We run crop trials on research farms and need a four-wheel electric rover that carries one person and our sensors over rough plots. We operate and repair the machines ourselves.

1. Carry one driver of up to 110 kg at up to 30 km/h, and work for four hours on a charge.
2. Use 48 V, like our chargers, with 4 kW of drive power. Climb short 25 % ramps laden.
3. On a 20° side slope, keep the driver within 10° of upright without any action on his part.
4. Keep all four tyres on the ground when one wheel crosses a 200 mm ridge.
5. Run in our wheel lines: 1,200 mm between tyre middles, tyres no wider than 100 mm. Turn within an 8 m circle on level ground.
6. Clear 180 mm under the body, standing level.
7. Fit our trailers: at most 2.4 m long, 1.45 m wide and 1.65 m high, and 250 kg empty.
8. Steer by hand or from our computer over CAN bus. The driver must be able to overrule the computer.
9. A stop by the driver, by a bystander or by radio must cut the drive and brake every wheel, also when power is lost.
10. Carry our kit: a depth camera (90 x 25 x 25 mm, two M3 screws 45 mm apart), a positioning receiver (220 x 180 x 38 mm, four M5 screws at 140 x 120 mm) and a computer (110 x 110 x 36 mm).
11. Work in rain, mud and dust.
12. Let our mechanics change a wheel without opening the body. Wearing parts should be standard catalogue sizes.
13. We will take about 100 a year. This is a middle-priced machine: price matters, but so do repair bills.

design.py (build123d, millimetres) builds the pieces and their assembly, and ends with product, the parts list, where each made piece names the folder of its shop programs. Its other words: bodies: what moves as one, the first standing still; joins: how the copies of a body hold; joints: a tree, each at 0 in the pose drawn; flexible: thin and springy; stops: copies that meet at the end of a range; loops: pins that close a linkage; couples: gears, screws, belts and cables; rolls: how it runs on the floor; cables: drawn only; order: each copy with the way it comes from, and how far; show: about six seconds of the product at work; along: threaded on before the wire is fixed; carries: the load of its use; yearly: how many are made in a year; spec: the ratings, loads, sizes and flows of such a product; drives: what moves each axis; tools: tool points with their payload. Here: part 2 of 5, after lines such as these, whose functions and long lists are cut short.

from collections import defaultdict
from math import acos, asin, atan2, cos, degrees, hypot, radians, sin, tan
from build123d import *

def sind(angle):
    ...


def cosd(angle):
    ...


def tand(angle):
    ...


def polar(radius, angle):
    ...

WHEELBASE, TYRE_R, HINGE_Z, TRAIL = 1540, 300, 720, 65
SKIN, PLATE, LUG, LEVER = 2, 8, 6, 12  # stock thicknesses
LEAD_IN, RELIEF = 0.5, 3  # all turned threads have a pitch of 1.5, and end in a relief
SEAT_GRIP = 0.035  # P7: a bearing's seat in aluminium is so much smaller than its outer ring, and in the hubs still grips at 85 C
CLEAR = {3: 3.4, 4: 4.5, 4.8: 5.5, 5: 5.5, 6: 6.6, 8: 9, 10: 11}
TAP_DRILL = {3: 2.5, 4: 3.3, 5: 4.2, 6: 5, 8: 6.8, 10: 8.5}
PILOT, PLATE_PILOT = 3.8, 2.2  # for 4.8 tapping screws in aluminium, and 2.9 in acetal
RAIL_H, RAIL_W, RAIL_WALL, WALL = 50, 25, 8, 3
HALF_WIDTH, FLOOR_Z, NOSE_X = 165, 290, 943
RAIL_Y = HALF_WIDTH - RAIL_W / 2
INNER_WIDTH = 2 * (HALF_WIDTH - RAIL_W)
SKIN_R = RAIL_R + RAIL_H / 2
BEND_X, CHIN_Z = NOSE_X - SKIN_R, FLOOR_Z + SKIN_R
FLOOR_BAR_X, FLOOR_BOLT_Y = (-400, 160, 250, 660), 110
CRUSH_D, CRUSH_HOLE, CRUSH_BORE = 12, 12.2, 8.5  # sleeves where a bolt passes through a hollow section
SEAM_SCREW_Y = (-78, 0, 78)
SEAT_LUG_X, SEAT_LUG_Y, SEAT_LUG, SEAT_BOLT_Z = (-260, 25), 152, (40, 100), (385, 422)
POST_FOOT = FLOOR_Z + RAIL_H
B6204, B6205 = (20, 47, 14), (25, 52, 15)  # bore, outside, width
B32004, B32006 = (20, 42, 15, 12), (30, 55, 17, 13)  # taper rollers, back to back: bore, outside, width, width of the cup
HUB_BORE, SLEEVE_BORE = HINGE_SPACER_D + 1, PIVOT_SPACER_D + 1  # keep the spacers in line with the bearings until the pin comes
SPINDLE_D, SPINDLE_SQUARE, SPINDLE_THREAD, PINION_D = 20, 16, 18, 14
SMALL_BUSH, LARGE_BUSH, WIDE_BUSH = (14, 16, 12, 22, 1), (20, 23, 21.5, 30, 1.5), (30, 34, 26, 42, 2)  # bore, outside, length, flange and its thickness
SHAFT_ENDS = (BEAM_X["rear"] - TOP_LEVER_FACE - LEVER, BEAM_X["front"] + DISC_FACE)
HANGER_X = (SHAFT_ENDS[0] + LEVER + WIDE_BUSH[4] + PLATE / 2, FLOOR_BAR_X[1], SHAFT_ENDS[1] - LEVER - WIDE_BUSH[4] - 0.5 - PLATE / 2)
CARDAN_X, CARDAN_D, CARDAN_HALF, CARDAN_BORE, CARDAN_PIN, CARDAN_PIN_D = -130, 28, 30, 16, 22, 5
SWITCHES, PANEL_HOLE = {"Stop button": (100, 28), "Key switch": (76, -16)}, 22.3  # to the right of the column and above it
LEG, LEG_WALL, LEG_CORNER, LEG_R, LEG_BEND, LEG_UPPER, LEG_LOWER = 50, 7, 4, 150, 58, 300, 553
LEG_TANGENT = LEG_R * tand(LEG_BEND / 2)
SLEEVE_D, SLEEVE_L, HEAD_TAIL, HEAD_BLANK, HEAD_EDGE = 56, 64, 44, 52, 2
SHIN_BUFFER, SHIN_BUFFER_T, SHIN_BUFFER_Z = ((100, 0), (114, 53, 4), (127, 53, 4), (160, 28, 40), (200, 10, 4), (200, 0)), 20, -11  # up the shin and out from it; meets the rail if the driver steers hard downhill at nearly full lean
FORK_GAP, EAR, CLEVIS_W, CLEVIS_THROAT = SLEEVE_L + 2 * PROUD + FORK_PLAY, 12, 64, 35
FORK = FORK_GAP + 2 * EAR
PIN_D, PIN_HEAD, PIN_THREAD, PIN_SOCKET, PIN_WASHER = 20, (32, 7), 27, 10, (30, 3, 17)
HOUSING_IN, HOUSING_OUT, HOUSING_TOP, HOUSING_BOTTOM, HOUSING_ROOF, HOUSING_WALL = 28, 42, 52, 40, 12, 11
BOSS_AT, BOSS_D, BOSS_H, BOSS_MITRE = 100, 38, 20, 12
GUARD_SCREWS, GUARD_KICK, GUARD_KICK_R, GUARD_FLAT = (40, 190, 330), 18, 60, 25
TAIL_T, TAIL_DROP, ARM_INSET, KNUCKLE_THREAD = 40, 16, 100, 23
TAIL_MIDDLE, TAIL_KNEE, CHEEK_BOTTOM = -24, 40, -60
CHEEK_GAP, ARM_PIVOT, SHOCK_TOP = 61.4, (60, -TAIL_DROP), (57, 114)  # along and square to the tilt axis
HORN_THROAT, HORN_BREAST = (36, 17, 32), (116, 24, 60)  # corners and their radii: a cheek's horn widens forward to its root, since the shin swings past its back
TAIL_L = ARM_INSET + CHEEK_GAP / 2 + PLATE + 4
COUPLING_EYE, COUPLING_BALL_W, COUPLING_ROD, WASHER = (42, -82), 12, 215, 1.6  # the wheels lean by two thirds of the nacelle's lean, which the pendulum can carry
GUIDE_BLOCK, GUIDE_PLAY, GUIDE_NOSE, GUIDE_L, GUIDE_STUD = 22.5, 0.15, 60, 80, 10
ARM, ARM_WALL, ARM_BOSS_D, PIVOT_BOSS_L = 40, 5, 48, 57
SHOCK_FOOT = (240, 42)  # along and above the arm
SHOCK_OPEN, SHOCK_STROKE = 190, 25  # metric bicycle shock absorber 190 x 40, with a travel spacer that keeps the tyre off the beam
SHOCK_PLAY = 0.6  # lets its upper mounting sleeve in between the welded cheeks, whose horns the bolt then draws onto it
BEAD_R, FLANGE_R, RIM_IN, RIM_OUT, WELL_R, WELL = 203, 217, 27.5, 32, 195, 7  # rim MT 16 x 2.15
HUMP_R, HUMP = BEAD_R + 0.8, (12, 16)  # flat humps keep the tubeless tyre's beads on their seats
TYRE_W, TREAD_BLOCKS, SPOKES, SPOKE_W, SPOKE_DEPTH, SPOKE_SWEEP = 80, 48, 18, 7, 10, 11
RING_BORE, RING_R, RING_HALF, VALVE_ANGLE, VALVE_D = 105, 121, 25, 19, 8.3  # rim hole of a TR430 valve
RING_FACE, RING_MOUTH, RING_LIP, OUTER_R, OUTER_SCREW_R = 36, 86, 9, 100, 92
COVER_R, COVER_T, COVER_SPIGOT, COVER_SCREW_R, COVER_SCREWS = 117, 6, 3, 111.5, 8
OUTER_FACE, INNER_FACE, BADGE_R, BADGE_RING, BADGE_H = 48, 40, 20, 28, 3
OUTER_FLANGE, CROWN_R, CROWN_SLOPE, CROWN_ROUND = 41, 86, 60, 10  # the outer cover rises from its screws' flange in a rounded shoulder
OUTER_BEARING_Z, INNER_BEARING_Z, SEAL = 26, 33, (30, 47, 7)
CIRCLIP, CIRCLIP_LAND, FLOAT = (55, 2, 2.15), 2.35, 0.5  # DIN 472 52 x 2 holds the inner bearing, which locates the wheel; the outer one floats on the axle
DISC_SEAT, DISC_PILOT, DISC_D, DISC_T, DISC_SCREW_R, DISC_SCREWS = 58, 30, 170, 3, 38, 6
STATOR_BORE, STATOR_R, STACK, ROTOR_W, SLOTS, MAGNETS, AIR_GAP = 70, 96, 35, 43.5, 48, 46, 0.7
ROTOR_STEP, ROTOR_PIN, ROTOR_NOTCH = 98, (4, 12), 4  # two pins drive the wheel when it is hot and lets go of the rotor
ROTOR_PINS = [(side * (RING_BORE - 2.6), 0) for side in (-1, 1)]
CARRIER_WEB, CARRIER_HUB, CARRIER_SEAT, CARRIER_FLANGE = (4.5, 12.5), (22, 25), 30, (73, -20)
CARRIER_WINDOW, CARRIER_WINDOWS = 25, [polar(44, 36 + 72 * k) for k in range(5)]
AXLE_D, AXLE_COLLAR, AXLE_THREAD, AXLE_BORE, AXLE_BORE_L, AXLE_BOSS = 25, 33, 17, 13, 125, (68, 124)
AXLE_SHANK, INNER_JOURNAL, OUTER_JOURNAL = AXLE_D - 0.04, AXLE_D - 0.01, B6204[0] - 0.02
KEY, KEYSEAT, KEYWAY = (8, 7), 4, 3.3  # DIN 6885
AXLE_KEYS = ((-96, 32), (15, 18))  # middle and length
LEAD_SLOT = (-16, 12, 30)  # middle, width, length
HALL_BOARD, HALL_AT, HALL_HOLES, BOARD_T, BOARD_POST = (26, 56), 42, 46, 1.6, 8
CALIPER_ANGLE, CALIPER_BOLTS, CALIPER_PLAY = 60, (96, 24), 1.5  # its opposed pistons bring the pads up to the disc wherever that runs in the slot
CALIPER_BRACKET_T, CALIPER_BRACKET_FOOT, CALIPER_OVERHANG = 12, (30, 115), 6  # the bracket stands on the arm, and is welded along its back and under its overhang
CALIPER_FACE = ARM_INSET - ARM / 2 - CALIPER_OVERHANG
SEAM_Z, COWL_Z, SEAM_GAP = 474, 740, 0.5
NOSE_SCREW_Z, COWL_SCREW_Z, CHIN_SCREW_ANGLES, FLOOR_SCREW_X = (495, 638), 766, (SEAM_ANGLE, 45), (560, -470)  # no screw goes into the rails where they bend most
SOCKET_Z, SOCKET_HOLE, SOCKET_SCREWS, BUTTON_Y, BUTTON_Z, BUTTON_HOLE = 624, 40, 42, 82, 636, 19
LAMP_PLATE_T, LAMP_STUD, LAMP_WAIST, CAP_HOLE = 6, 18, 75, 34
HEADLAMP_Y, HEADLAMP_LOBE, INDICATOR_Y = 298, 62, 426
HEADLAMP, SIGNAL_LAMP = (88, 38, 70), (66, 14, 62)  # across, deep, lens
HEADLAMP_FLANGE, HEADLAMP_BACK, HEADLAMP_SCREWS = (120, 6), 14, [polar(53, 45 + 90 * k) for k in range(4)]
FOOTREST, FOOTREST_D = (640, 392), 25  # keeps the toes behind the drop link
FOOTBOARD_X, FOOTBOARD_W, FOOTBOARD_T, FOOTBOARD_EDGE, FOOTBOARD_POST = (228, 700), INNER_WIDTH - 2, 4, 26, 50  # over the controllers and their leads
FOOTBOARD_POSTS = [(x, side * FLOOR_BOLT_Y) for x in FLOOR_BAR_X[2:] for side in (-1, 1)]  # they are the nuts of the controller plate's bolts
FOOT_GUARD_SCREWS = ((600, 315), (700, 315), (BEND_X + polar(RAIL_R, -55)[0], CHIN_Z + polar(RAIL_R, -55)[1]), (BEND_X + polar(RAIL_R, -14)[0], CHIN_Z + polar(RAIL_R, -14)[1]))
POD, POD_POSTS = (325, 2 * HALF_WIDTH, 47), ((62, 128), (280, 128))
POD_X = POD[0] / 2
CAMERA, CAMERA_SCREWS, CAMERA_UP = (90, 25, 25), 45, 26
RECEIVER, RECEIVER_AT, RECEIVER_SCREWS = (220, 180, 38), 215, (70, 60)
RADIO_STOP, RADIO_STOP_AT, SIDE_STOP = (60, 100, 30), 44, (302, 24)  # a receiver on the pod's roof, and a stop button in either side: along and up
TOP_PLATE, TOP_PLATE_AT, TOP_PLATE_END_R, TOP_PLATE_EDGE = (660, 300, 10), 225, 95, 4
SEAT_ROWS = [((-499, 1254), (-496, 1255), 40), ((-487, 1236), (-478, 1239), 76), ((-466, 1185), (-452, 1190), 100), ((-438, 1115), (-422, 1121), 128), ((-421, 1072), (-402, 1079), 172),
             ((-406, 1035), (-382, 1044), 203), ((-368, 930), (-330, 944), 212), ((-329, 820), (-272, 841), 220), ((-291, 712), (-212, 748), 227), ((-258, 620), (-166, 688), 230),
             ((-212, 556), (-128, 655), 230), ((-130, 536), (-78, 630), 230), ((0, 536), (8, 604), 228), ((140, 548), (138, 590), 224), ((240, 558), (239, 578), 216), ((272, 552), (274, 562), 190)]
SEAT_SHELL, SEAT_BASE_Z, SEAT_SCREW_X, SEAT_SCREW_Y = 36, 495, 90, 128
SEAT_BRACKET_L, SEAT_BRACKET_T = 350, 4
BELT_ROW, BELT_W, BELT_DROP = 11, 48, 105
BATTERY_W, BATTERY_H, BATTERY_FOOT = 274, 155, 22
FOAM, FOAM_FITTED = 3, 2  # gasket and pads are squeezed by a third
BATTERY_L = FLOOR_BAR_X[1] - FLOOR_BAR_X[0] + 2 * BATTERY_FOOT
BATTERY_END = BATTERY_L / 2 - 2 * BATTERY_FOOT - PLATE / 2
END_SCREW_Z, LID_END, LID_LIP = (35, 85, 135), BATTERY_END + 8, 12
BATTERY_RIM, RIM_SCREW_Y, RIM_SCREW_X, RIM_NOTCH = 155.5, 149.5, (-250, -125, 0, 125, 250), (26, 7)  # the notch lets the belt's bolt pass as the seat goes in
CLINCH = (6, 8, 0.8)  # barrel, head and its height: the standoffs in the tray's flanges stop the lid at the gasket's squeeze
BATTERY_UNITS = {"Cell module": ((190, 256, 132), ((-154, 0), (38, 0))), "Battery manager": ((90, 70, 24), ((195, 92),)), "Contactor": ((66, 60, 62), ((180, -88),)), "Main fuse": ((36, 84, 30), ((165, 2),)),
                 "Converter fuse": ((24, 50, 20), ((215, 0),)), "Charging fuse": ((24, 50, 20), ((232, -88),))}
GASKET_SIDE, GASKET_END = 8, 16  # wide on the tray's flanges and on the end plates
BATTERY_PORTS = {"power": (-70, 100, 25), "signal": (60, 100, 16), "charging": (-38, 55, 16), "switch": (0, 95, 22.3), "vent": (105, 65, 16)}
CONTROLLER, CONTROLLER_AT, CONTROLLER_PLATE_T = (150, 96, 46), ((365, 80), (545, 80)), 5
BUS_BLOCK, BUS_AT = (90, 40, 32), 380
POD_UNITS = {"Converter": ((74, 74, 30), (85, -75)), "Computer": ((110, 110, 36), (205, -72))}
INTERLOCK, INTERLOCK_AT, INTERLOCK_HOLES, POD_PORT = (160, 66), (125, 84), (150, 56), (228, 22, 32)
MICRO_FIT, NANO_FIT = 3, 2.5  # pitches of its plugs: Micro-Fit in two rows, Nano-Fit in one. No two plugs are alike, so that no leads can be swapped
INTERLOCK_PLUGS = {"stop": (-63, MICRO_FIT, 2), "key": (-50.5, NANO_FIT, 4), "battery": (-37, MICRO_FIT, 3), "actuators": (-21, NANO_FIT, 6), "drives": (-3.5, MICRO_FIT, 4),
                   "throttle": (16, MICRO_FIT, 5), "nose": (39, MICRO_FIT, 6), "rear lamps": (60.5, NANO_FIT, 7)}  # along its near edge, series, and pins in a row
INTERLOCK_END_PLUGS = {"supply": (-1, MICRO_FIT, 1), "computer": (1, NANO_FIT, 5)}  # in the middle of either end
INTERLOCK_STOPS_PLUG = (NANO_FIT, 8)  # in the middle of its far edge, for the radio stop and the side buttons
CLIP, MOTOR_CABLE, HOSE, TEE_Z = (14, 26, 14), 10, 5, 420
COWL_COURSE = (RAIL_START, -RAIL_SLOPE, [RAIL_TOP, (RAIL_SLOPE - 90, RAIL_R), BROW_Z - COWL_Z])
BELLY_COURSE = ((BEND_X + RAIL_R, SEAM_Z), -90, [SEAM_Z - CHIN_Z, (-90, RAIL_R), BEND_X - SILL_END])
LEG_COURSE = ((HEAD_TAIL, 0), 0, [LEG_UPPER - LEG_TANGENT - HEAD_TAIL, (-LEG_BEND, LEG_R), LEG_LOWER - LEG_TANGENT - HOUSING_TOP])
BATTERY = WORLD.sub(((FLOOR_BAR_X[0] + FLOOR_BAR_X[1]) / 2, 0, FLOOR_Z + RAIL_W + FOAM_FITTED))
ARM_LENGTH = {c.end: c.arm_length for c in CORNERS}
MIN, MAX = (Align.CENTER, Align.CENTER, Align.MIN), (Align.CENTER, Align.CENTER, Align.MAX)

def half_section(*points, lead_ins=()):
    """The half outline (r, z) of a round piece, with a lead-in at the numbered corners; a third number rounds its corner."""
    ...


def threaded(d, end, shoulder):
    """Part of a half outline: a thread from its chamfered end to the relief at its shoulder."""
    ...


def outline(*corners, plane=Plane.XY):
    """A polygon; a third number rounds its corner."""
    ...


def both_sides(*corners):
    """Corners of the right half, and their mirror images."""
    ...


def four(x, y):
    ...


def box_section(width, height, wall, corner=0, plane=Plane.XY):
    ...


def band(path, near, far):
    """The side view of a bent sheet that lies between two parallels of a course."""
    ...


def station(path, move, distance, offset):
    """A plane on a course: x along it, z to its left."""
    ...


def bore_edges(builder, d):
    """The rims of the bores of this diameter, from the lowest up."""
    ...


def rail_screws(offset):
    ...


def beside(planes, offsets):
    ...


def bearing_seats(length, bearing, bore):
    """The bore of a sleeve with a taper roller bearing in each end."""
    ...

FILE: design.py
def make_tilt_housing():
    with BuildPart() as housing:
        extrude(outline((-HOUSING_IN, -HOUSING_BOTTOM + 6, 20), (HOUSING_OUT, -HOUSING_BOTTOM, 30), (HOUSING_OUT, HOUSING_TOP, 10), (-HOUSING_IN, HOUSING_TOP)), FORK / 2, both=True)
        roof, floor = HOUSING_TOP - HOUSING_ROOF, -HOUSING_BOTTOM - 20
        pocket = outline((floor, -FORK_GAP / 2), (roof, -FORK_GAP / 2, 9), (roof, FORK_GAP / 2, 9), (floor, FORK_GAP / 2), plane=Plane.YZ.offset(HOUSING_OUT - HOUSING_WALL))
        extrude(pocket, -FORK, mode=Mode.SUBTRACT)
        Hole(PIN_D / 2)
        chamfer(bore_edges(housing, PIN_D)[::3], LEAD_IN)
    return housing.part


def make_shin_buffer():
    """A wedge, since the rail crosses the shin higher and closer the further the nacelle leans."""
    with BuildPart() as buffer:
        extrude(outline(*SHIN_BUFFER), SHIN_BUFFER_T / 2, both=True)
    return buffer.part


def make_steering_boss():
    with BuildPart() as boss:
        Cylinder(BOSS_D / 2, 2 * BOSS_H)
        split(bisect_by=Plane((0, 0, 0), z_dir=(sind(BOSS_MITRE), 0, cosd(BOSS_MITRE))))
        Hole(5)  # M10
    return boss.part


def make_knuckle():
    top, bottom = TAIL_MIDDLE + TAIL_T / 2, TAIL_MIDDLE - TAIL_T / 2
    touch = degrees(atan2(bottom, -TAIL_KNEE) + acos(SLEEVE_D / 2 / hypot(TAIL_KNEE, bottom)))  # where the tail's underside runs into the sleeve
    with BuildPart() as knuckle:
        with BuildSketch() as side:
            Circle(SLEEVE_D / 2)
            add(outline((0, top), (-TAIL_L, top), (-TAIL_L, bottom), (-TAIL_KNEE, bottom), polar(SLEEVE_D / 2, touch)))
            fillet(side.vertices().sort_by_distance((-SLEEVE_D / 2, top))[0], 11)
        extrude(amount=SLEEVE_L / 2, both=True)
        revolve(bearing_seats(SLEEVE_L, B32004, SLEEVE_BORE), Axis.Z, mode=Mode.SUBTRACT)
        with Locations((-ARM_INSET, -TAIL_DROP)):
            Hole(TAP_DRILL[8] / 2)
        with Locations(*[(-ARM_INSET, -TAIL_DROP, side * SLEEVE_L / 2) for side in (-1, 1)]):
            Hole(4, KNUCKLE_THREAD)  # M8 for the coupling, on either face
    return knuckle.part


def make_cheek():
    (px, py), (sx, sy), low, high = ARM_PIVOT, SHOCK_TOP, CHEEK_BOTTOM, HORN_THROAT[1]
    with BuildPart() as cheek:
        extrude(outline((-44, low, 8), (px + 30, low, 30), HORN_BREAST, (sx + 12, sy + 11, 11), (sx - 11, sy + 11, 11), HORN_THROAT, (-44, high, 8)), PLATE / 2, both=True)
        with Locations((0, TAIL_MIDDLE)):
            Box(SLEEVE_L + 0.3, TAIL_T + 0.3, PLATE, mode=Mode.SUBTRACT)
        with Locations(ARM_PIVOT):
            Hole(PIN_D / 2)
        with Locations(SHOCK_TOP):
            Hole(4.1)
    return cheek.part


def make_pin(shank):
    r, (head, high) = PIN_D / 2 - 0.02, PIN_HEAD
    with BuildPart() as pin:
        revolve(half_section((0, -shank - PIN_THREAD), *threaded(16, -shank - PIN_THREAD, -shank), (r, -shank), (r, 0), (head / 2, 0), (head / 2, high - 3), (head / 2 - 5, high), (0, high), lead_ins=(6,)), Axis.Z)  # M16 x 1.5
        with BuildSketch(Plane.XY.offset(high)):
            RegularPolygon(PIN_SOCKET / 2, 6, major_radius=False)
        extrude(amount=-7, mode=Mode.SUBTRACT)
        with Locations((0, 0, high)):
            Hole(PIN_SOCKET / 2, 10)
    return pin.part


PIN_SHANK = {"Pivot pin": FORK - 2, "Arm pin": CHEEK_GAP + 2 * PLATE - 1}


def make_arm_tube(end):
    with BuildPart() as tube:
        extrude(box_section(ARM, ARM, ARM_WALL, plane=Plane.YZ), ARM_LENGTH[end])
        with Locations((0, 0), (ARM_LENGTH[end], 0)):
            Hole(ARM_BOSS_D / 2)
    return tube.part


def make_boss(bore, length, keyway=False):
    with BuildPart() as boss:
        revolve(half_section((bore / 2, 0), (ARM_BOSS_D / 2, 0), (ARM_BOSS_D / 2, length), (bore / 2, length), lead_ins=(0, 1, 2, 3)), Axis.Z)
        if keyway:
            Box(bore / 2 + KEYWAY, KEY[0], length, align=(Align.MIN, Align.CENTER, Align.MIN), mode=Mode.SUBTRACT)
    return boss.part


BOSSES = {"Pivot boss": (WIDE_BUSH[1], PIVOT_BOSS_L), "Axle boss": (AXLE_D, AXLE_BOSS[1] - AXLE_BOSS[0], True)}


def make_shock_lug():
    with BuildPart() as lug:
        extrude(outline((-40, -SHOCK_FOOT[1] - 8, 3), (50, -SHOCK_FOOT[1] - 8, 3), (12, 14, 12), (-14, 14, 12)), LUG / 2, both=True)
        Hole(4.1)
    return lug.part


CALIPER_HOLES = [(Vector(polar(CALIPER_BOLTS[0], CALIPER_ANGLE)) + Vector(polar(side * CALIPER_BOLTS[1], CALIPER_ANGLE + 90))) for side in (-1, 1)]


def make_caliper_bracket():
    low, high = CALIPER_HOLES
    with BuildPart() as bracket:
        extrude(outline(*[(x, ARM / 2) for x in CALIPER_BRACKET_FOOT], (low.X + 17, low.Y + 6, 14), (high.X - 3, high.Y + 18, 10), (high.X - 16, high.Y - 2, 10)), CALIPER_BRACKET_T / 2, both=True)
        with Locations(*CALIPER_HOLES):
            Hole(CLEAR[8] / 2)
    return bracket.part


def make_mudguard(side):
    """Lies under the leg, from its knee both ways; z is outboard."""
    inner, knee = -LEG / 2 - SKIN, LEG_UPPER - LEG_TANGENT
    kick = ((knee - GUARD_FLAT, 0), 180, [(-GUARD_KICK, GUARD_KICK_R), 120])
    with BuildPart() as guard:
        shin = station(LEG_COURSE, 2, 0, inner)
        extrude(outline((0, 20), (0, -195), (285, -112, 60), (378, -55, 30), (378, 20, 8), plane=shin), SKIN)
        extrude(band(((knee, 0), 0, [(-LEG_BEND, LEG_R)]), inner, inner + SKIN).moved(Pos(Z=-20)), 215, dir=(0, 0, 1))
        extrude(outline((0, 20), (0, -195), (-GUARD_FLAT, -205), (-GUARD_FLAT, -27), plane=Plane((knee, inner), (1, 0, 0), (0, 1, 0))), SKIN)
        extrude(band((*kick[:2], kick[2][:1]), -inner - SKIN, -inner).moved(Pos(Z=27)), 178, dir=(0, 0, 1))
        extrude(outline((0, -27), (0, -205), (115, -295, 14), (70, -120, 60), (30, -27), plane=station(kick, 1, 0, -inner - SKIN)), SKIN)
        with Locations(*[station(LEG_COURSE, 2, s, inner) for s in GUARD_SCREWS]):
            Hole(CLEAR[4.8] / 2, 2 * SKIN)
        if side == "right":
            mirror(about=Plane.XY, mode=Mode.REPLACE)
    return guard.part


# ---------------------------------------------------------------- wheels and hub motors

COVER_HOLES, OUTER_HOLES = ([polar(r, 360 * k / COVER_SCREWS) for k in range(COVER_SCREWS)] for r in (COVER_SCREW_R, OUTER_SCREW_R))
DISC_HOLES = [polar(DISC_SCREW_R, 360 * k / DISC_SCREWS) for k in range(DISC_SCREWS)]
ROTOR_PIN_DEPTH = ROTOR_PIN[1] - ROTOR_NOTCH + 0.5
RIM_INSIDE = [(190, 0), (190.5, 10), (198.7, 15), (199, RIM_OUT)]
RIM_BED = [(WELL_R, WELL), (HUMP_R, HUMP[0]), (HUMP_R, HUMP[1]), (BEAD_R, HUMP[1]), (BEAD_R, RIM_IN), (FLANGE_R, RIM_IN), (FLANGE_R, RIM_OUT)]
RING_OUTSIDE = [(RING_R, -RING_HALF), (RING_R + 1, 0), (RING_R, RING_HALF - 3), (RING_R - 5, RING_HALF), (RING_R - 6, RING_FACE - 5), (RING_R - 12, RING_FACE)]
RING_INSIDE = [(RING_MOUTH, RING_FACE), (RING_MOUTH, RING_FACE - RING_LIP), (ROTOR_STEP, RING_FACE - RING_LIP), (ROTOR_STEP, ROTOR_W / 2), (RING_BORE, ROTOR_W / 2), (RING_BORE, -RING_HALF)]


def mirrored_in_z(points):
    return [*[(r, -z, *rounding) for r, z, *rounding in points[::-1] if z], *points]


def spoke():
    """One swept spoke, thickest at the parting."""
    curve = Edge.make_three_point_arc(polar(RING_R - 4, 0), polar(152, SPOKE_SWEEP * 0.25), polar(RIM_INSIDE[0][0] + 1, SPOKE_SWEEP))
    with BuildPart() as part:
        for z, width in ((-SPOKE_DEPTH, SPOKE_W - 1.5), (0, SPOKE_W), (SPOKE_DEPTH, SPOKE_W - 1.5)):
            with BuildSketch(Plane.XY.offset(z)):
                SlotArc(curve, width)
        loft(ruled=True)
    return part.part


def make_wheel():
    with BuildPart() as wheel:
        revolve(half_section(*mirrored_in_z(RIM_INSIDE), *mirrored_in_z(RIM_BED)[::-1]), Axis.Z)
        revolve(half_section(*RING_INSIDE, *RING_OUTSIDE, lead_ins=(0, 5)), Axis.Z)
        with PolarLocations(0, SPOKES):
            add(spoke())
        with Locations((0, 0, -RING_HALF)), Locations(*COVER_HOLES):
            Cylinder(2, 12, align=MIN, mode=Mode.SUBTRACT)  # M4
            Cylinder(TAP_DRILL[4] / 2, 15, align=MIN, mode=Mode.SUBTRACT)
        with Locations(*OUTER_HOLES):
            Hole(2)  # M4
        with Locations((0, 0, ROTOR_W / 2)), Locations(*ROTOR_PINS):
            Cylinder(ROTOR_PIN[0] / 2, ROTOR_PIN_DEPTH + 1.5, align=MIN, mode=Mode.SUBTRACT)
        with Locations(Plane(polar(WELL_R, VALVE_ANGLE), z_dir=polar(1, VALVE_ANGLE))):
            Hole(VALVE_D / 2, 10)
    return wheel.part


def cover_spigot(bore, face, flange):
    """Where a motor cover meets the wheel, from the inside out."""
    return [(bore - 5, face - COVER_SPIGOT), (bore - 0.03, face - COVER_SPIGOT), (bore - 0.03, face), (flange, face)]


CROWN_TOP_R = CROWN_R - (OUTER_FACE - OUTER_FLANGE) / tand(CROWN_SLOPE)


def outer_cover_section():
    seat, floor = (B6204[1] - SEAT_GRIP) / 2, OUTER_BEARING_Z + B6204[2]
    return [*cover_spigot(RING_MOUTH, RING_FACE, OUTER_R), (OUTER_R, OUTER_FLANGE - 1), (OUTER_R - 1, OUTER_FLANGE), (CROWN_R, OUTER_FLANGE), (CROWN_TOP_R, OUTER_FACE, CROWN_ROUND), (BADGE_R, OUTER_FACE),
            (BADGE_R, OUTER_FACE + BADGE_H), (0, OUTER_FACE + BADGE_H), (0, floor + 2), (20, floor + 2), (20, floor), (seat, floor), (seat, OUTER_BEARING_Z), (31, OUTER_BEARING_Z), (33, OUTER_FACE - 7), (35, OUTER_FACE - 5),
            (CROWN_TOP_R - 7, OUTER_FACE - 5)]


INNER_BOSS_Z = INNER_BEARING_Z - CIRCLIP[2] - CIRCLIP_LAND


def inner_cover_section():
    seat, floor, top, groove = (B6205[1] - SEAT_GRIP) / 2, INNER_BEARING_Z + B6205[2], DISC_SEAT + DISC_T, INNER_BEARING_Z - CIRCLIP[2]
    return [*cover_spigot(RING_BORE, RING_HALF, COVER_R), (COVER_R, RING_HALF + COVER_T), (RING_BORE + 1, RING_HALF + COVER_T), (96, INNER_FACE), (49, INNER_FACE), (47, INNER_FACE + 2), (46, DISC_SEAT), (DISC_PILOT, DISC_SEAT), (DISC_PILOT, top), (SEAL[1] / 2, top), (SEAL[1] / 2, top - SEAL[2]), (22, top - SEAL[2]),
            (22, floor), (seat, floor), (seat, INNER_BEARING_Z), (CIRCLIP[0] / 2, INNER_BEARING_Z), (CIRCLIP[0] / 2, groove), (seat, groove), (seat, INNER_BOSS_Z), (34, INNER_BOSS_Z), (36, INNER_FACE - 5), (94, INNER_FACE - 5), (RING_BORE - 5.5, RING_HALF + 4)]


def make_outer_cover():
    with BuildPart() as cover:
        revolve(half_section(*outer_cover_section(), lead_ins=(1, 15)), Axis.Z)
        with Locations(*OUTER_HOLES):
            Hole(CLEAR[4] / 2)
    return cover.part


def make_inner_cover():
    with BuildPart() as cover:
        revolve(half_section(*inner_cover_section(), lead_ins=(1, 12, 21)), Axis.Z)
        with Locations(*COVER_HOLES):
            Hole(CLEAR[4] / 2)
        with Locations((0, 0, DISC_SEAT)), Locations(*DISC_HOLES):
            Cylinder(2.5, 12, align=MAX, mode=Mode.SUBTRACT)  # M5
            Cylinder(TAP_DRILL[5] / 2, 15, align=MAX, mode=Mode.SUBTRACT)
    return cover.part


def make_brake_disc():
    with BuildPart() as disc:
        Cylinder(DISC_D / 2, DISC_T, align=MIN)
        Hole(DISC_PILOT + 0.15)
        with Locations(*DISC_HOLES):
            Hole(CLEAR[5] / 2)
        with BuildSketch():
            with PolarLocations(0, 10):
                add(outline((48, -5, 2), (61, -8.5, 3), (61, 8.5, 3), (48, 5, 2)))
        extrude(amount=DISC_T, mode=Mode.SUBTRACT)
    return disc.part


def make_axle():
    r, nut, tip, shoulder = AXLE_SHANK / 2, 2 - AXLE_BOSS[1], OUTER_BEARING_Z + B6204[2], OUTER_BEARING_Z - FLOAT
    end, seat, journal = nut - AXLE_THREAD, CARRIER_SEAT / 2 + 0.02, -INNER_BEARING_Z - B6205[2] - 1
    with BuildPart() as axle:
        revolve(half_section((AXLE_BORE / 2, end), *threaded(24, end, nut), (r, nut), (r, journal - 1), (INNER_JOURNAL / 2, journal), (INNER_JOURNAL / 2, -INNER_BEARING_Z), (AXLE_COLLAR / 2, -INNER_BEARING_Z),
                             (AXLE_COLLAR / 2, CARRIER_WEB[0]), (seat, CARRIER_WEB[0]), (seat, shoulder), (OUTER_JOURNAL / 2, shoulder), (OUTER_JOURNAL / 2, tip), (0, tip),
                             (0, end + AXLE_BORE_L + 0.3 * AXLE_BORE), (AXLE_BORE / 2, end + AXLE_BORE_L), lead_ins=(6, 13, 15)), Axis.Z)  # M24 x 1.5
        for (middle, length), d in zip(AXLE_KEYS, (AXLE_D, CARRIER_SEAT)):
            with BuildSketch(Plane((d / 2 - KEYSEAT, 0, middle), (0, 0, 1), (1, 0, 0))):
                SlotOverall(length, KEY[0])
            extrude(amount=10, mode=Mode.SUBTRACT)
        with BuildSketch(Plane((0, 0, LEAD_SLOT[0]), (0, 0, 1), (-1, 0, 0))):
            SlotOverall(LEAD_SLOT[2], LEAD_SLOT[1])
        extrude(amount=20, mode=Mode.SUBTRACT)
    return axle.part


HALL_POSTS = [(-HALL_AT, side * HALL_HOLES / 2) for side in (-1, 1)]


def make_stator_carrier():
    (low, high), (hub, top), (flange, foot), bore, rim = CARRIER_WEB, CARRIER_HUB, CARRIER_FLANGE, CARRIER_SEAT / 2, STATOR_BORE - 0.03
    with BuildPart() as carrier:
        revolve(half_section((bore, low), (STATOR_BORE - 6, low), (STATOR_BORE - 6, foot), (flange, foot), (flange, -STACK / 2), (rim, -STACK / 2), (rim, high), (hub, high), (hub, top), (bore, top), lead_ins=(0, 6)), Axis.Z)
        with Locations(*CARRIER_WINDOWS):
            Hole(CARRIER_WINDOW / 2)
        with Locations(*HALL_POSTS):
            Hole(1.5)  # M3
        Box(bore + KEYWAY, KEY[0], 2 * top, align=(Align.MIN, Align.CENTER, Align.CENTER), mode=Mode.SUBTRACT)
    return carrier.part


def make_board(size, holes, pegs=()):
    with BuildPart() as board:
        Box(*size, BOARD_T, align=MIN)
        with Locations(*holes):
            Hole(1.6)
        for x, y, d in pegs:
            with Locations((x, y)):
                Hole(d / 2)
    return board.part


PEG_X = {1: (0,), 2: (0,), 3: (0,), 4: (-2.35, 2.35), 5: (-3.85, 3.85), 6: (-5.35, 5.35)}  # Micro-Fit 3.0, by pins in a row


def plug_pegs(pitch, pins):
    """The holes for a plug's pegs: from its middle, in from the board's edge, and across."""
    if pitch == MICRO_FIT:
        return [(x, 4.7, 3) for x in PEG_X[pins]]
    return [(side * pitch * (pins - 1) / 2, 3.3, 1.7) for side in (-1, 1)]


PLUG_PEGS = [(side * (INTERLOCK[0] / 2 - inset), y, d) for side, *plug in INTERLOCK_END_PLUGS.values() for y, inset, d in plug_pegs(*plug)]
PLUG_PEGS += [(x + dx, inset - INTERLOCK[1] / 2, d) for x, *plug in INTERLOCK_PLUGS.values() for dx, inset, d in plug_pegs(*plug)]
PLUG_PEGS += [(x, INTERLOCK[1] / 2 - inset, d) for x, inset, d in plug_pegs(*INTERLOCK_STOPS_PLUG)]
BOARDS = {"Hall board": (HALL_BOARD, [(0, side * HALL_HOLES / 2) for side in (-1, 1)]), "Interlock board": (INTERLOCK, four(INTERLOCK_HOLES[0] / 2, INTERLOCK_HOLES[1] / 2), PLUG_PEGS)}


# ---------------------------------------------------------------- panels

DECK_UNDER = station(COWL_COURSE, 0, 0, RAIL_H / 2)  # x along the cowl's top, y to the left
POD_SCREWS = [(x, side * y) for x, y in POD_POSTS for side in (-1, 1)]
POD_UNIT_SCREWS = [(x + side * (size[0] / 2 - 10), y) for size, (x, y) in POD_UNITS.values() for side in (-1, 1)]
INTERLOCK_POSTS = [(INTERLOCK_AT[0] + x, INTERLOCK_AT[1] + y) for x, y in BOARDS["Interlock board"][1]]
BELLY_SLOTS = [(HANGER_X[2] - 9, SHAFT_ENDS[1] + 28, -92, 32), (HANGER_X[1] - 9, HANGER_X[1] + 9, -32, 32)]  # for the front lever and the middle hanger


def make_cowl():
    with BuildPart() as cowl:
        extrude(band(COWL_COURSE, RAIL_H / 2, RAIL_H / 2 + SKIN), HALF_WIDTH, both=True)
        with Locations(*beside(rail_screws(RAIL_H / 2)["cowl"], (-RAIL_Y, RAIL_Y))):
            Hole(CLEAR[4.8] / 2, 2 * SKIN)
        with Locations(DECK_UNDER):
            with Locations(*POD_SCREWS, *POD_UNIT_SCREWS):
                Hole(CLEAR[5] / 2, 2 * SKIN)
            with Locations(*INTERLOCK_POSTS):
                Hole(CLEAR[3] / 2, 2 * SKIN)
            with Locations(POD_PORT[:2]):
                Hole(POD_PORT[2] / 2, 2 * SKIN)
    return cowl.part


def make_belly():
    with BuildPart() as belly:
        extrude(band(BELLY_COURSE, RAIL_H / 2, RAIL_H / 2 + SKIN), HALF_WIDTH, both=True)
        screws = rail_screws(RAIL_H / 2)["belly"]
        with Locations(*beside(screws, (-RAIL_Y, RAIL_Y)), *beside(screws[:1], SEAM_SCREW_Y)):
            Hole(CLEAR[4.8] / 2, 2 * SKIN)
        with Locations(*[Plane((x, FLOOR_Z, side * FLOOR_BOLT_Y), z_dir=(0, 1, 0)) for x in FLOOR_BAR_X for side in (-1, 1)]):
            Hole(CLEAR[6] / 2, 2 * SKIN)
        for x0, x1, y0, y1 in BELLY_SLOTS:
            extrude(outline((x0, y0, 5), (x1, y0, 5), (x1, y1, 5), (x0, y1, 5), plane=Plane((0, FLOOR_Z, 0), (1, 0, 0), (0, 1, 0))), 8, both=True, mode=Mode.SUBTRACT)
    return belly.part


SOCKET_HOLES = [(y, SOCKET_Z + z) for y, z in four(SOCKET_SCREWS / 2, SOCKET_SCREWS / 2)]


def make_nose_plate():
    with BuildPart() as plate:
        extrude(outline(*both_sides((HALF_WIDTH, SEAM_Z + SEAM_GAP), (HALF_WIDTH, COWL_Z - SEAM_GAP))), SKIN)
        with Locations(*[(side * RAIL_Y, z) for z in (*NOSE_SCREW_Z, HINGE_Z) for side in (-1, 1)]):
            Hole(CLEAR[4.8] / 2)
        with Locations((0, SOCKET_Z)):
            Hole(SOCKET_HOLE / 2)
        with Locations(*SOCKET_HOLES):
            Hole(CLEAR[4] / 2)
        with Locations((BUTTON_Y, BUTTON_Z), (-BUTTON_Y, BUTTON_Z)):
            Hole(BUTTON_HOLE / 2 + 0.1)
        with Locations((0, HINGE_Z)):
            Hole(CAP_HOLE / 2)
    return plate.part


def make_lamp_plate():
    with BuildPart() as plate:
        with BuildSketch() as face:
            Rectangle(2 * INDICATOR_Y, LAMP_WAIST)
            with Locations((HEADLAMP_Y, 0), (-HEADLAMP_Y, 0)):
                Circle(HEADLAMP_LOBE)
            fillet([v for v in face.vertices() if abs(abs(v.Y) - LAMP_WAIST / 2) < 0.01 and abs(v.X) < INDICATOR_Y - 1], 90)
            with Locations((INDICATOR_Y, 0), (-INDICATOR_Y, 0)):
                Circle(LAMP_WAIST / 2)
        extrude(amount=LAMP_PLATE_T)
        Hole(CAP_HOLE / 2)
        with Locations((RAIL_Y, 0), (-RAIL_Y, 0)):
            Hole(CLEAR[4.8] / 2)
        with Locations((INDICATOR_Y, 0), (-INDICATOR_Y, 0)):
            Hole(CLEAR[8] / 2)
        with Locations((HEADLAMP_Y, 0), (-HEADLAMP_Y, 0)):
            Hole(HEADLAMP[0] / 2 + 0.5)
            with Locations(*HEADLAMP_SCREWS):
                Hole(CLEAR[4] / 2)
    return plate.part

def make_foot_guard():
    edge = SKIN_R - 12
    top, rear = polar(edge, -4), (520, CHIN_Z - edge)
    with BuildPart() as guard:
        with BuildSketch() as face:
            with BuildLine():
                RadiusArc((BEND_X, rear[1]), (BEND_X + top[0], CHIN_Z + top[1]), -edge)
                FilletPolyline((BEND_X + top[0], CHIN_Z + top[1]), (640, CHIN_Z + top[1]), (rear[0], 350), rear, (BEND_X, rear[1]), radius=20)
            make_face()
        extrude(face.sketch, SKIN / 2, both=True)
        with Locations(*FOOT_GUARD_SCREWS):
            Hole(CLEAR[4.8] / 2)
        with Locations(FOOTREST):
            Hole(CLEAR[8] / 2)
    return guard.part


def make_footboard():
    """Its top lies under z = 0, and its turned-down edges carry a step from post to post."""
    (back, front), t, bend = FOOTBOARD_X, FOOTBOARD_T, 9
    edge = FOOTBOARD_EDGE - bend
    with BuildPart() as board:
        section = band(((-FOOTBOARD_W / 2, -FOOTBOARD_EDGE), 90, [edge, (-90, bend), FOOTBOARD_W - 2 * bend, (-90, bend), edge]), 0, -t)
        extrude(Plane.YZ.offset(back) * section, front - back, dir=(1, 0, 0))
        with Locations(*FOOTBOARD_POSTS):
            Hole(CLEAR[6] / 2)
    return board.part


SEAT_BRACKET_X = (SEAT_LUG_X[0] + SEAT_LUG_X[1]) / 2
SEAT_BRACKET_Y = SEAT_LUG_Y + PLATE / 2 + SEAT_BRACKET_T
BELT_MIDDLE = Vector(SEAT_ROWS[BELT_ROW][0])
BELT_UP = (Vector(SEAT_ROWS[BELT_ROW][1]) - BELT_MIDDLE).normalized()
BELT_ANCHOR = BELT_MIDDLE - BELT_UP * BELT_DROP


def make_seat_bracket():
    """x inward from its outer face, y up, z along the vehicle."""
    t, length = SEAT_BRACKET_T, SEAT_BRACKET_L
    with BuildPart() as bracket:
        extrude(band(((0, POST_FOOT + 8), 90, [SEAT_BASE_Z - POST_FOOT - 8 - 9, (-90, 9), 42]), 0, -t), length / 2, both=True)
        with Locations(*[Plane((0, z, side * (SEAT_LUG_X[1] - SEAT_LUG_X[0]) / 2), z_dir=(1, 0, 0)) for z in SEAT_BOLT_Z for side in (-1, 1)]):
            Hole(CLEAR[8] / 2, 2 * t)
        with Locations(*[Plane((0, BELT_ANCHOR.Y, side * (BELT_ANCHOR.X - SEAT_BRACKET_X)), z_dir=(1, 0, 0)) for side in (-1, 1)]):
            Hole(CLEAR[10] / 2, 2 * t)
        with Locations(*[Plane((SEAT_BRACKET_Y - SEAT_SCREW_Y, SEAT_BASE_Z, side * SEAT_SCREW_X), z_dir=(0, 1, 0)) for side in (-1, 1)]):
            Hole(CLEAR[8] / 2, 2 * t)
    return bracket.part


def make_pod_cover():
    """Its top lies under z = 0 and the four walls hang down."""
    (length, width, height), bend = POD, 2 * SKIN
    with BuildPart() as cover:
        Box(length - 2 * bend, width - 2 * bend, SKIN, align=MAX)
        for angle, reach, span in ((0, length, width), (90, width, length), (180, length, width), (270, width, length)):
            wall = band(((reach / 2 - bend, 0), 0, [(-90, bend), height - bend - 1]), 0, -SKIN)
            extrude(Plane.XZ.rotated((0, 0, angle)) * wall, span / 2 - bend - 1, both=True)
        with Locations(*[(x - POD_X, y) for x, y in POD_SCREWS], *[(RECEIVER_AT - POD_X + x, y) for x, y in four(*RECEIVER_SCREWS)]):
            Hole(CLEAR[5] / 2)
        with Locations((RECEIVER_AT - POD_X, 0), (RADIO_STOP_AT - POD_X, 0)):
            Hole(8)
        with Locations(*[(RADIO_STOP_AT - POD_X + x, y) for x, y in unit_screws(RADIO_STOP)]):
            Hole(CLEAR[5] / 2)
        with Locations(*[Plane((SIDE_STOP[0] - POD_X, side * width / 2, SIDE_STOP[1] - height), z_dir=(0, side, 0)) for side in (-1, 1)]):
            Hole(PANEL_HOLE / 2, 2 * SKIN)
        with Locations(Plane((length / 2, 0, CAMERA_UP - height), (0, 1, 0), (1, 0, 0))):
            Hole(5, 2 * SKIN)
            with Locations((CAMERA_SCREWS / 2, 0), (-CAMERA_SCREWS / 2, 0)):
                Hole(CLEAR[3] / 2, 2 * SKIN)
    return cover.part


PLATE_SCREWS = four(RECEIVER[0] / 2 + 9, 60)


def make_top_plate():
    (length, width, thick), r = TOP_PLATE, TOP_PLATE_END_R
    centre, half = length / 2 - r, width / 2
    side_r = (centre**2 + half**2 - r**2) / (2 * (half - r))
    joint = Vector(0, half - side_r) + Vector(centre, side_r - half).normalized() * side_r
    with BuildPart() as plate:
        with BuildSketch():
            with BuildLine():
                for side in (1, -1):
                    ThreePointArc((joint.X, side * joint.Y), (0, side * half), (-joint.X, side * joint.Y))
                    ThreePointArc((side * joint.X, joint.Y), (side * length / 2, 0), (side * joint.X, -joint.Y))
            make_face()
        extrude(amount=thick)
        fillet(plate.edges().group_by(Axis.Z)[0], TOP_PLATE_EDGE)
        with Locations(*[(RECEIVER_AT - TOP_PLATE_AT + x, y) for x, y in PLATE_SCREWS]):
            Hole(PLATE_PILOT / 2, thick - 2)
    return plate.part


# ---------------------------------------------------------------- battery box and controller plate


def unit_screws(size):
    """Tapped holes under a bought case: four under a heavy one, else two along its length."""
    if min(size[:2]) > 150:
        return four(size[0] / 2 - 25, size[1] / 2 - 25)
    return [(side * (size[0] / 2 - 10), 0) if size[0] >= size[1] else (0, side * (size[1] / 2 - 10)) for side in (-1, 1)]


BATTERY_SCREWS = [(x + dx, y + dy) for name, (size, places) in BATTERY_UNITS.items() for x, y in places for dx, dy in unit_screws(size)]
CONTROLLER_SCREWS = [(x + end * (CONTROLLER[0] / 2 + 7), side * y + end * 30) for x, y in CONTROLLER_AT for side in (-1, 1) for end in (-1, 1)]
BUS_SCREWS = [(BUS_AT + end * (BUS_BLOCK[0] / 2 + 7), 0) for end in (-1, 1)]


RIM_SCREWS = [(x, side * RIM_SCREW_Y) for x in RIM_SCREW_X for side in (-1, 1)]
RIM_NOTCHES = [(BELT_ANCHOR.X - BATTERY.origin.X, side * BATTERY_RIM) for side in (-1, 1)]


def make_battery_tray():
    """x across, y up, z along the vehicle. Its flanges are the gasket's seat."""
    bend = 2 * SKIN
    side = [BATTERY_RIM - BATTERY_W / 2 - SKIN, (-90, SKIN), BATTERY_H - 2 * bend, (90, bend)]
    with BuildPart() as tray:
        extrude(band(((-BATTERY_RIM, BATTERY_H - SKIN), 0, [*side, BATTERY_W - 2 * bend, *side[::-1]]), 0, SKIN), BATTERY_L / 2, both=True)
        with Locations(Plane((0, BATTERY_H, 0), (0, 0, 1), (0, 1, 0))):
            with Locations(*RIM_SCREWS):
                Hole(CLINCH[0] / 2, SKIN)
            with Locations(*RIM_NOTCHES):
                Box(RIM_NOTCH[0], 2 * RIM_NOTCH[1], 2 * SKIN, mode=Mode.SUBTRACT)
        with Locations(Plane((0, 0, 0), (0, 0, 1), (0, 1, 0))):
            with Locations(*four(BATTERY_L / 2 - BATTERY_FOOT, FLOOR_BOLT_Y)):
                Hole(CLEAR[6] / 2, 2 * SKIN)
            with Locations(*BATTERY_SCREWS):
                Hole(CLEAR[5] / 2, 2 * SKIN)
        with Locations(*[Plane((0, y, end * BATTERY_END), z_dir=(1, 0, 0)) for y in END_SCREW_Z for end in (-1, 1)]):
            Hole(CLEAR[4] / 2)
    return tray.part


def make_battery_end(ports):
    half = BATTERY_W / 2 - SKIN
    with BuildPart() as end:
        extrude(outline(*both_sides((half, SKIN, 3), (half, BATTERY_H))), PLATE / 2, both=True)
        with Locations(*[Plane((side * half, z, 0), z_dir=(side, 0, 0)) for z in END_SCREW_Z for side in (-1, 1)]):
            Cylinder(2, 12, align=MAX, mode=Mode.SUBTRACT)  # M4
            Cylinder(TAP_DRILL[4] / 2, 15, align=MAX, mode=Mode.SUBTRACT)
        if ports:
            for y, z, d in BATTERY_PORTS.values():
                with Locations((y, z)):
                    Hole(d / 2)
    return end.part


LID_TOP = BATTERY_H + FOAM_FITTED + SKIN


def make_battery_lid():
    """Its top lies under z = 0; its turned-down ends keep it flat across the end plates."""
    with BuildPart() as lid:
        Box(2 * LID_END, 2 * BATTERY_RIM, SKIN, align=MAX)
        for angle in (0, 180):
            lip = band(((LID_END, 0), 0, [(-90, 2 * SKIN), LID_LIP]), 0, -SKIN)
            extrude(Plane.XZ.rotated((0, 0, angle)) * lip, BATTERY_W / 2 - 7, both=True)
        with Locations(*RIM_SCREWS):
            Hole(CLEAR[4] / 2)
        with Locations(*RIM_NOTCHES):
            Box(RIM_NOTCH[0], 2 * RIM_NOTCH[1], 2 * SKIN, mode=Mode.SUBTRACT)
    return lid.part


def make_battery_gasket():
    width = 2 * RIM_SCREW_Y - CLINCH[0]
    with BuildPart() as gasket:
        with BuildSketch():
            RectangleRounded(2 * BATTERY_END + GASKET_END, width, 3)
            RectangleRounded(2 * BATTERY_END - GASKET_END, width - 2 * GASKET_SIDE, 6, mode=Mode.SUBTRACT)
        extrude(amount=FOAM)
    return gasket.part


def make_battery_pad():
    with BuildPart() as pad:
        Box(2 * BATTERY_FOOT, BATTERY_W - 16, FOAM, align=MIN)
        with Locations((0, FLOOR_BOLT_Y), (0, -FLOOR_BOLT_Y)):
            Hole(CRUSH_HOLE / 2)
    return pad.part


def make_controller_plate():
    x0, x1, half = FLOOR_BAR_X[2] - 22, FLOOR_BAR_X[3] + 22, INNER_WIDTH / 2 - 10
    with BuildPart() as plate:
        extrude(outline((x0, -half, 8), (x1, -half, 8), (x1, half, 8), (x0, half, 8)), CONTROLLER_PLATE_T)
        with Locations(*FOOTBOARD_POSTS):
            Hole(CLEAR[6] / 2)
        with Locations(*CONTROLLER_SCREWS, *BUS_SCREWS):
            Hole(2.5)  # M5
    return plate.part


# ---------------------------------------------------------------- bought parts

SOCKET_KEY = {3: 2, 4: 2.5, 5: 3, 6: 4, 8: 5}
BUTTON_HEAD = {3: (5.7, 1.65), 4: (7.6, 2.2), 5: (9.5, 2.75), 6: (10.5, 3.3), 8: (14, 4.4)}
HEXAGON = {4: 7, 6: 10, 8: 13, 10: 16, 16: 24}


def make_button_screw(d, length):
    head, high = BUTTON_HEAD[d]
    with BuildPart() as screw:
        revolve(half_section((0, -length), (0.38 * d, -length), (d / 2, 0.12 * d - length), (d / 2, 0), (head / 2, 0), (head / 2, 0.15 * high), (0.4 * head, 0.62 * high), (0.21 * head, high), (0, high)), Axis.Z)
        with BuildSketch(Plane.XY.offset(high)):
            RegularPolygon(SOCKET_KEY[d] / 2, 6, major_radius=False)
        extrude(amount=-0.6 * high, mode=Mode.SUBTRACT)
    return screw.part


def make_tapping_screw(d, length):
    head, high = 1.9 * d, 0.83 * d
    with BuildPart() as screw:
        revolve(half_section((0, -length), (0.5, -length), (d / 2, 0.8 * d - length), (d / 2, 0), (head / 2, 0), (head / 2, 0.58 * high), (head / 3, high), (0, high)), Axis.Z)
        with Locations((0, 0, high)), PolarLocations(0, 2, 0, 180):
            Box(d, 0.2 * d, high, mode=Mode.SUBTRACT)
    return screw.part


def make_hex_bolt(d, length):
    with BuildPart() as bolt:
        revolve(half_section((0, -length), (0.38 * d, -length), (d / 2, 0.12 * d - length), (d / 2, 0), (0, 0)), Axis.Z)
        with BuildSketch():
            RegularPolygon(HEXAGON[d] / 2, 6, major_radius=False)
        extrude(amount={8: 5.3, 10: 6.4}[d])
    return bolt.part


def make_nut(d, high, collar=0, across=None):
    across = across or HEXAGON[d]
    with BuildPart() as nut:
        with BuildSketch():
            RegularPolygon(across / 2, 6, major_radius=False)
        extrude(amount=high)
        if collar:
            Cylinder(0.46 * across, high + collar, align=MIN)
        Hole(d / 2)
    return nut.part


def make_shaft_nut(d, outside, high):
    with BuildPart() as nut:
        Cylinder(outside / 2, high, align=MIN)
        Hole(d / 2)
        with PolarLocations(outside / 2, 4):
            Box(4, 5, high, align=MIN, mode=Mode.SUBTRACT)
    return nut.part


def make_standoff(d, length, across, stud=0):
    with BuildPart() as post:
        with BuildSketch():
            RegularPolygon(across / 2, 6, major_radius=False)
        extrude(amount=length)
        with Locations((0, 0, length)):
            Cylinder(d / 2, length - (1.5 if stud else 0), align=MAX, mode=Mode.SUBTRACT)
        if stud:
            Cylinder(d / 2, stud, align=MAX)
    return post.part


def make_clinch_standoff():
    """Its head lies under z = 0."""
    barrel, head, high = CLINCH
    with BuildPart() as standoff:
        Cylinder(barrel / 2 + 0.02, SKIN + FOAM_FITTED, align=MIN)
        Cylinder(head / 2, high, align=MAX)
        Hole(2)
    return standoff.part


def make_circlip():
    """As it sits in its groove."""
    outside, thick, _ = CIRCLIP
    with BuildPart() as ring:
        with BuildSketch():
            Circle(outside / 2)
            with Locations((1, 0)):
                Circle(outside / 2 - 3.7, mode=Mode.SUBTRACT)
            with PolarLocations(outside / 2 - 3.6, 2, -22, 88):
                Circle(3.1)
                Circle(1.25, mode=Mode.SUBTRACT)
            Rectangle(outside, 13, align=(Align.MIN, Align.CENTER), mode=Mode.SUBTRACT)
        extrude(amount=thick)
    return ring.part


def make_bearing_ring(bearing, outer):
    bore, outside, width = bearing
    middle = bore / 2 + 0.16 * (outside - bore)
    with BuildPart() as ring:
        if outer:
            land, edge = outside / 2 - 0.15 * (outside - bore), middle + 0.25
            revolve(half_section((edge, 0.3), (land, 0.3), (land, 0), (outside / 2, 0), (outside / 2, width), (land, width), (land, width - 0.3), (edge, width - 0.3)), Axis.Z)
        else:
            revolve(half_section((bore / 2, 0), (middle, 0), (middle, width), (bore / 2, width)), Axis.Z)
    return ring.part


def make_taper_ring(bearing, outer):
    """The cup's back lies on z = 0. The cone carries the rollers and, over the cup's face, a lip seal."""
    bore, outside, width, cup = bearing
    narrow, wide, rib = outside / 2 - 0.2 * (outside - bore), outside / 2 - 0.07 * (outside - bore), bore / 2 + 3
    with BuildPart() as ring:
        if outer:
            revolve(half_section((narrow, 0), (outside / 2, 0), (outside / 2, cup), (wide, cup)), Axis.Z)
        else:
            revolve(half_section((bore / 2, 0), (rib, 0), (rib, 1), (narrow + (wide - narrow) / cup - 0.04, 1), (wide - 0.04, cup), (wide - 0.04, cup + 0.1), (outside / 2 - 0.1, cup + 0.1),
                                 (outside / 2 - 0.1, width - 1), (rib + 2, width - 1), (rib + 1.3, width), (bore / 2, width)), Axis.Z)
    return ring.part


def make_bush(bore, outside, length, flange, thick):
    with BuildPart() as bush:
        revolve(half_section((bore / 2 + 0.03, thick - length), (outside / 2, thick - length), (outside / 2, 0), (flange / 2, 0), (flange / 2, thick), (bore / 2 + 0.03, thick)), Axis.Z)
    return bush.part


def make_key(length):
    with BuildPart() as key:
        with BuildSketch():
            SlotOverall(length, KEY[0])
        extrude(amount=KEY[1])
    return key.part


def make_spring_pin(d, length):
    with BuildPart() as pin:
        Cylinder(d / 2, length)
        Hole(0.3 * d)
        Box(d, 0.6, length, align=(Align.MIN, Align.CENTER, Align.CENTER), mode=Mode.SUBTRACT)
    return pin.part


def make_grommet():
    r = POD_PORT[2] / 2
    with BuildPart() as grommet:
        revolve(half_section((r - 3, 2), (r + 1, 2), (r + 1, 0), (r, 0), (r, -SKIN), (r + 1, -SKIN), (r, -SKIN - 2), (r - 3, -SKIN - 2)), Axis.Z)
    return grommet.part


def make_axle_grommet():
    with BuildPart() as grommet:
        revolve(half_section((MOTOR_CABLE / 2, -10), (AXLE_BORE / 2 + 0.3, -10), (AXLE_BORE / 2 + 0.3, 0), (9, 0), (9, 2), (MOTOR_CABLE / 2, 2)), Axis.Z)
    return grommet.part


def make_rod_end(head, wide, ball, shank, reach):
    """The eye's bore runs along y and the shank along z."""
    with BuildPart() as body:
        Cylinder(head / 2, wide, rotation=(90, 0, 0))
        Cylinder(shank / 2, reach, align=MIN)
        Sphere(ball / 2 + 0.03, mode=Mode.SUBTRACT)
    return body.part


def make_ball(bore, wide, ball):
    with BuildPart() as part:
        Sphere(ball / 2)
        Box(ball, ball, wide, mode=Mode.INTERSECT)
        Hole(bore / 2)
    return part.part


def make_cable_rod():
    with BuildPart() as rod:
        Cylinder(12, 9, rotation=(90, 0, 0))
        with Locations((0, 0, 9)):
            Cylinder(4.5, 9, align=MIN)
        with Locations((0, 0, 16)):
            Cylinder(6, 22, align=MIN)
            Cylinder(4, COUPLING_ROD - 16, align=MIN)
        Sphere(7.97, mode=Mode.SUBTRACT)
    return rod.part


def make_cable_guide():
    """The rod comes in from -z and the sheath leaves along +z; the swivel stud points along x."""
    with BuildPart() as guide:
        Box(GUIDE_BLOCK, GUIDE_BLOCK, GUIDE_BLOCK)
        revolve(half_section((0, -GUIDE_NOSE), (6, -GUIDE_NOSE), (6, GUIDE_L - 25), (8, GUIDE_L - 25), (8, GUIDE_L), (0, GUIDE_L)), Axis.Z)
        with Locations(Plane.YZ.offset(GUIDE_BLOCK / 2)):
            Cylinder(GUIDE_STUD / 2 - 0.03, LUG + 2 * GUIDE_PLAY, align=MIN)
            Cylinder(4, LUG + 11, align=MIN)
        Hole(4.03)
    return guide.part


SHOCK_CAN = 118


def make_shock_body():
    """Its eye runs along y and the can along z."""
    with BuildPart() as body:
        revolve(half_section((0, 8), (12, 8), (16, 22), (21, 30), (21, 60), (22.5, 62), (22.5, SHOCK_CAN - 4), (19, SHOCK_CAN), (13.53, SHOCK_CAN), (13.53, SHOCK_CAN - 12), (17.05, SHOCK_CAN - 12),
                             (17.05, SHOCK_CAN - 22 - SHOCK_STROKE), (0, SHOCK_CAN - 22 - SHOCK_STROKE)), Axis.Z)
        with Locations(Plane.XZ):
            Cylinder(12, 16)
            Cylinder(8, CHEEK_GAP - SHOCK_PLAY)
            Hole(4.03, CHEEK_GAP)
    return body.part


def make_shock_shaft():
    piston = SHOCK_OPEN - SHOCK_CAN + 12
    with BuildPart() as shaft:
        revolve(half_section((0, 8), (7, 8), (13.5, 18), (13.5, piston), (17, piston), (17, piston + 10), (0, piston + 10)), Axis.Z)
        with Locations(Plane.XZ):
            Cylinder(12, 16)
            Cylinder(8, ARM - 0.2)
            Hole(4.03, ARM)
    return shaft.part


def make_cardan_yoke():
    with BuildPart() as yoke:
        with Locations((0, 0, CARDAN_HALF)):
            Cylinder(CARDAN_D / 2, CARDAN_HALF + 6, align=MAX)
        Box(17, CARDAN_D, 22, mode=Mode.SUBTRACT)
        with Locations((0, 12, 0), (0, -12, 0)):
            Box(CARDAN_D, 12, 22, mode=Mode.SUBTRACT)
        with Locations(Plane.YZ):
            Hole(3.03)
        with Locations((0, 0, CARDAN_HALF)):
            Hole(PINION_D / 2, CARDAN_BORE)
        with Locations(Plane.YZ.shift_origin((0, 0, CARDAN_PIN))):
            Hole(CARDAN_PIN_D / 2)
    return yoke.part


def make_cardan_cross():
    with BuildPart() as cross:
        Box(12, 12, 9)
        for plane in (Plane.YZ, Plane.XZ):
            with Locations(plane):
                Cylinder(3, CARDAN_D - 2)
                Cylinder(4, 16.8)
    return cross.part


def make_tyre():
    bead = BEAD_R - 0.8  # stretched onto its seat by the air
    carcass = [(bead, HUMP[1]), (bead, RIM_IN), (FLANGE_R + 1, RIM_IN), (226, 35, 8), (254, 40.5, 60), (281, 33, 22), (292, 13, 30), (292, 0)]
    inside = [(286, 0), (286, 11, 24), (277, 28, 16), (254, 34.5, 50), (224, 28, 8)]
    blocks = [[(290, -6), (TYRE_R, -6), (TYRE_R, 6), (290, 6)]]
    rows = [[(288, 10), (TYRE_R - 0.6, 10), (296, 25), (283, 21)], [(281, 25), (294, 29), (288, TYRE_W / 2), (272, TYRE_W / 2), (268, 34)]]
    with BuildPart() as tyre:
        half = [*carcass[:-1], *[(r, -z, *rest) for r, z, *rest in carcass[-2::-1]], *[(r, -z, *rest) for r, z, *rest in inside[:0:-1]], *inside[1:]]
        revolve(outline(*half, plane=Plane.XZ), Axis.Z)
        knobs = []
        for section, stagger in ((blocks[0], 0), *[([(r, side * z) for r, z in row], 0.5 * (1 - k)) for k, row in enumerate(rows) for side in (-1, 1)]):
            knob = extrude(outline(*section, plane=Plane.XZ), 12.5, both=True, mode=Mode.PRIVATE)
            knobs += [knob.rotate(Axis.Z, 360 * (k + stagger) / TREAD_BLOCKS) for k in range(TREAD_BLOCKS)]
        add(knobs)
    return tyre.part


def make_valve():
    with BuildPart() as valve:
        revolve(half_section((0, -3), (6, -3), (6, 0), (VALVE_D / 2 + 0.2, 0), (VALVE_D / 2 + 0.2, 22), (3, 26), (3, 30), (4, 30), (4, 38), (0, 38)), Axis.Z)
    return valve.part


def make_stator():
    with BuildPart() as stator:
        with BuildSketch():
            Circle(STATOR_R)
            Circle(STATOR_BORE, mode=Mode.SUBTRACT)
            with PolarLocations(0, SLOTS):
                Polygon((76, -2), (92, -3.5), (STATOR_R + 1, -0.5), (STATOR_R + 1, 0.5), (92, 3.5), (76, 2), align=None, mode=Mode.SUBTRACT)
        extrude(amount=STACK / 2, both=True)
    return stator.part


def make_winding():
    with BuildPart() as winding:
        with BuildSketch():
            with PolarLocations(0, SLOTS):
                Polygon((76.3, -1.8), (91.5, -3.2), (91.5, 3.2), (76.3, 1.8), align=None)
        extrude(amount=STACK / 2 + 2, both=True)
        for side in (1, -1):
            revolve(half_section(*[(r, side * (STACK / 2 + z)) for r, z in ((75, 0), (92.5, 0), (92.5, 4), (90, 6.5), (77.5, 6.5), (75, 4))]), Axis.Z)
    return winding.part


def make_rotor():
    with BuildPart() as rotor:
        Cylinder(RING_BORE + 0.04, ROTOR_W)
        Hole(RING_BORE - 5)
        with Locations((0, 0, ROTOR_W / 2)):
            Box(3 * RING_BORE, ROTOR_PIN[0] + 0.1, ROTOR_NOTCH, align=MAX, mode=Mode.SUBTRACT)
        with BuildSketch():
            with PolarLocations(STATOR_R + AIR_GAP + 2, MAGNETS):
                Rectangle(4, 12)
        extrude(amount=STACK / 2, both=True)
    return rotor.part


def make_seal():
    shaft, outside, width = SEAL
    with BuildPart() as seal:
        revolve(half_section((shaft / 2 + 1, 0), (outside / 2, 0), (outside / 2, width), (outside / 2 - 2, width), (outside / 2 - 2, 2), (shaft / 2 + 3, 2), (shaft / 2 + 2.5, 5.5), (shaft / 2, 4.5)), Axis.Z)
    return seal.part


def make_caliper():
    """x points away from the axle; z = 0 is the face on the bracket."""
    r, half = CALIPER_BOLTS
    gap = CALIPER_FACE - DISC_SEAT - DISC_T
    with BuildPart() as caliper:
        extrude(outline((66, -22, 8), (r - 8, -half - 10, 8), (r + 10, -half - 10, 8), (r + 14, 0, 40), (r + 10, half + 10, 8), (r - 8, half + 10, 8), (66, 22, 8)), 30)
        chamfer(caliper.edges().group_by(Axis.Z)[-1], 2)
        with Locations((0, 0, gap - CALIPER_PLAY)):
            Cylinder(DISC_D / 2 + 2, DISC_T + 2 * CALIPER_PLAY, align=MIN, mode=Mode.SUBTRACT)
        with Locations((r, half), (r, -half)):
            Hole(4, 18)
        with Locations(Plane.YZ.shift_origin((0, 0, 12)).offset(r + 8)):
            Cylinder(6, 12, align=MIN)  # hose union
    return caliper.part


def seat_section(middle, edge, half):
    """Across the seat: the cushion between its bolsters, and the shell behind."""
    way = Vector(edge[0] - middle[0], 0, edge[1] - middle[1])
    high, back, up = way.length, -SEAT_SHELL * min(1, 0.4 + half / 200), way.normalized()
    rim = (half, 0.75 * high - 8)
    cushion = [(0.3 * half, 0), (0.58 * half, 0.02 * high), (0.74 * half, 0.42 * high), (0.85 * half, 0.9 * high), (0.94 * half, high), rim]
    shell = [(0.35 * half, back), (0.7 * half, 0.93 * back), (0.92 * half, 0.25 * high + 0.55 * back), rim]
    edges = []
    for points, centre, side in ((cushion, 0, 1), (shell, back, -1)):
        across = [*[(-y, h) for y, h in points[::-1]], (0, centre), *points][::side]
        edges.append(Edge.make_spline([Vector(middle[0], y, middle[1]) + up * h for y, h in across], parameters=list(range(len(across)))))
    return Wire(edges)
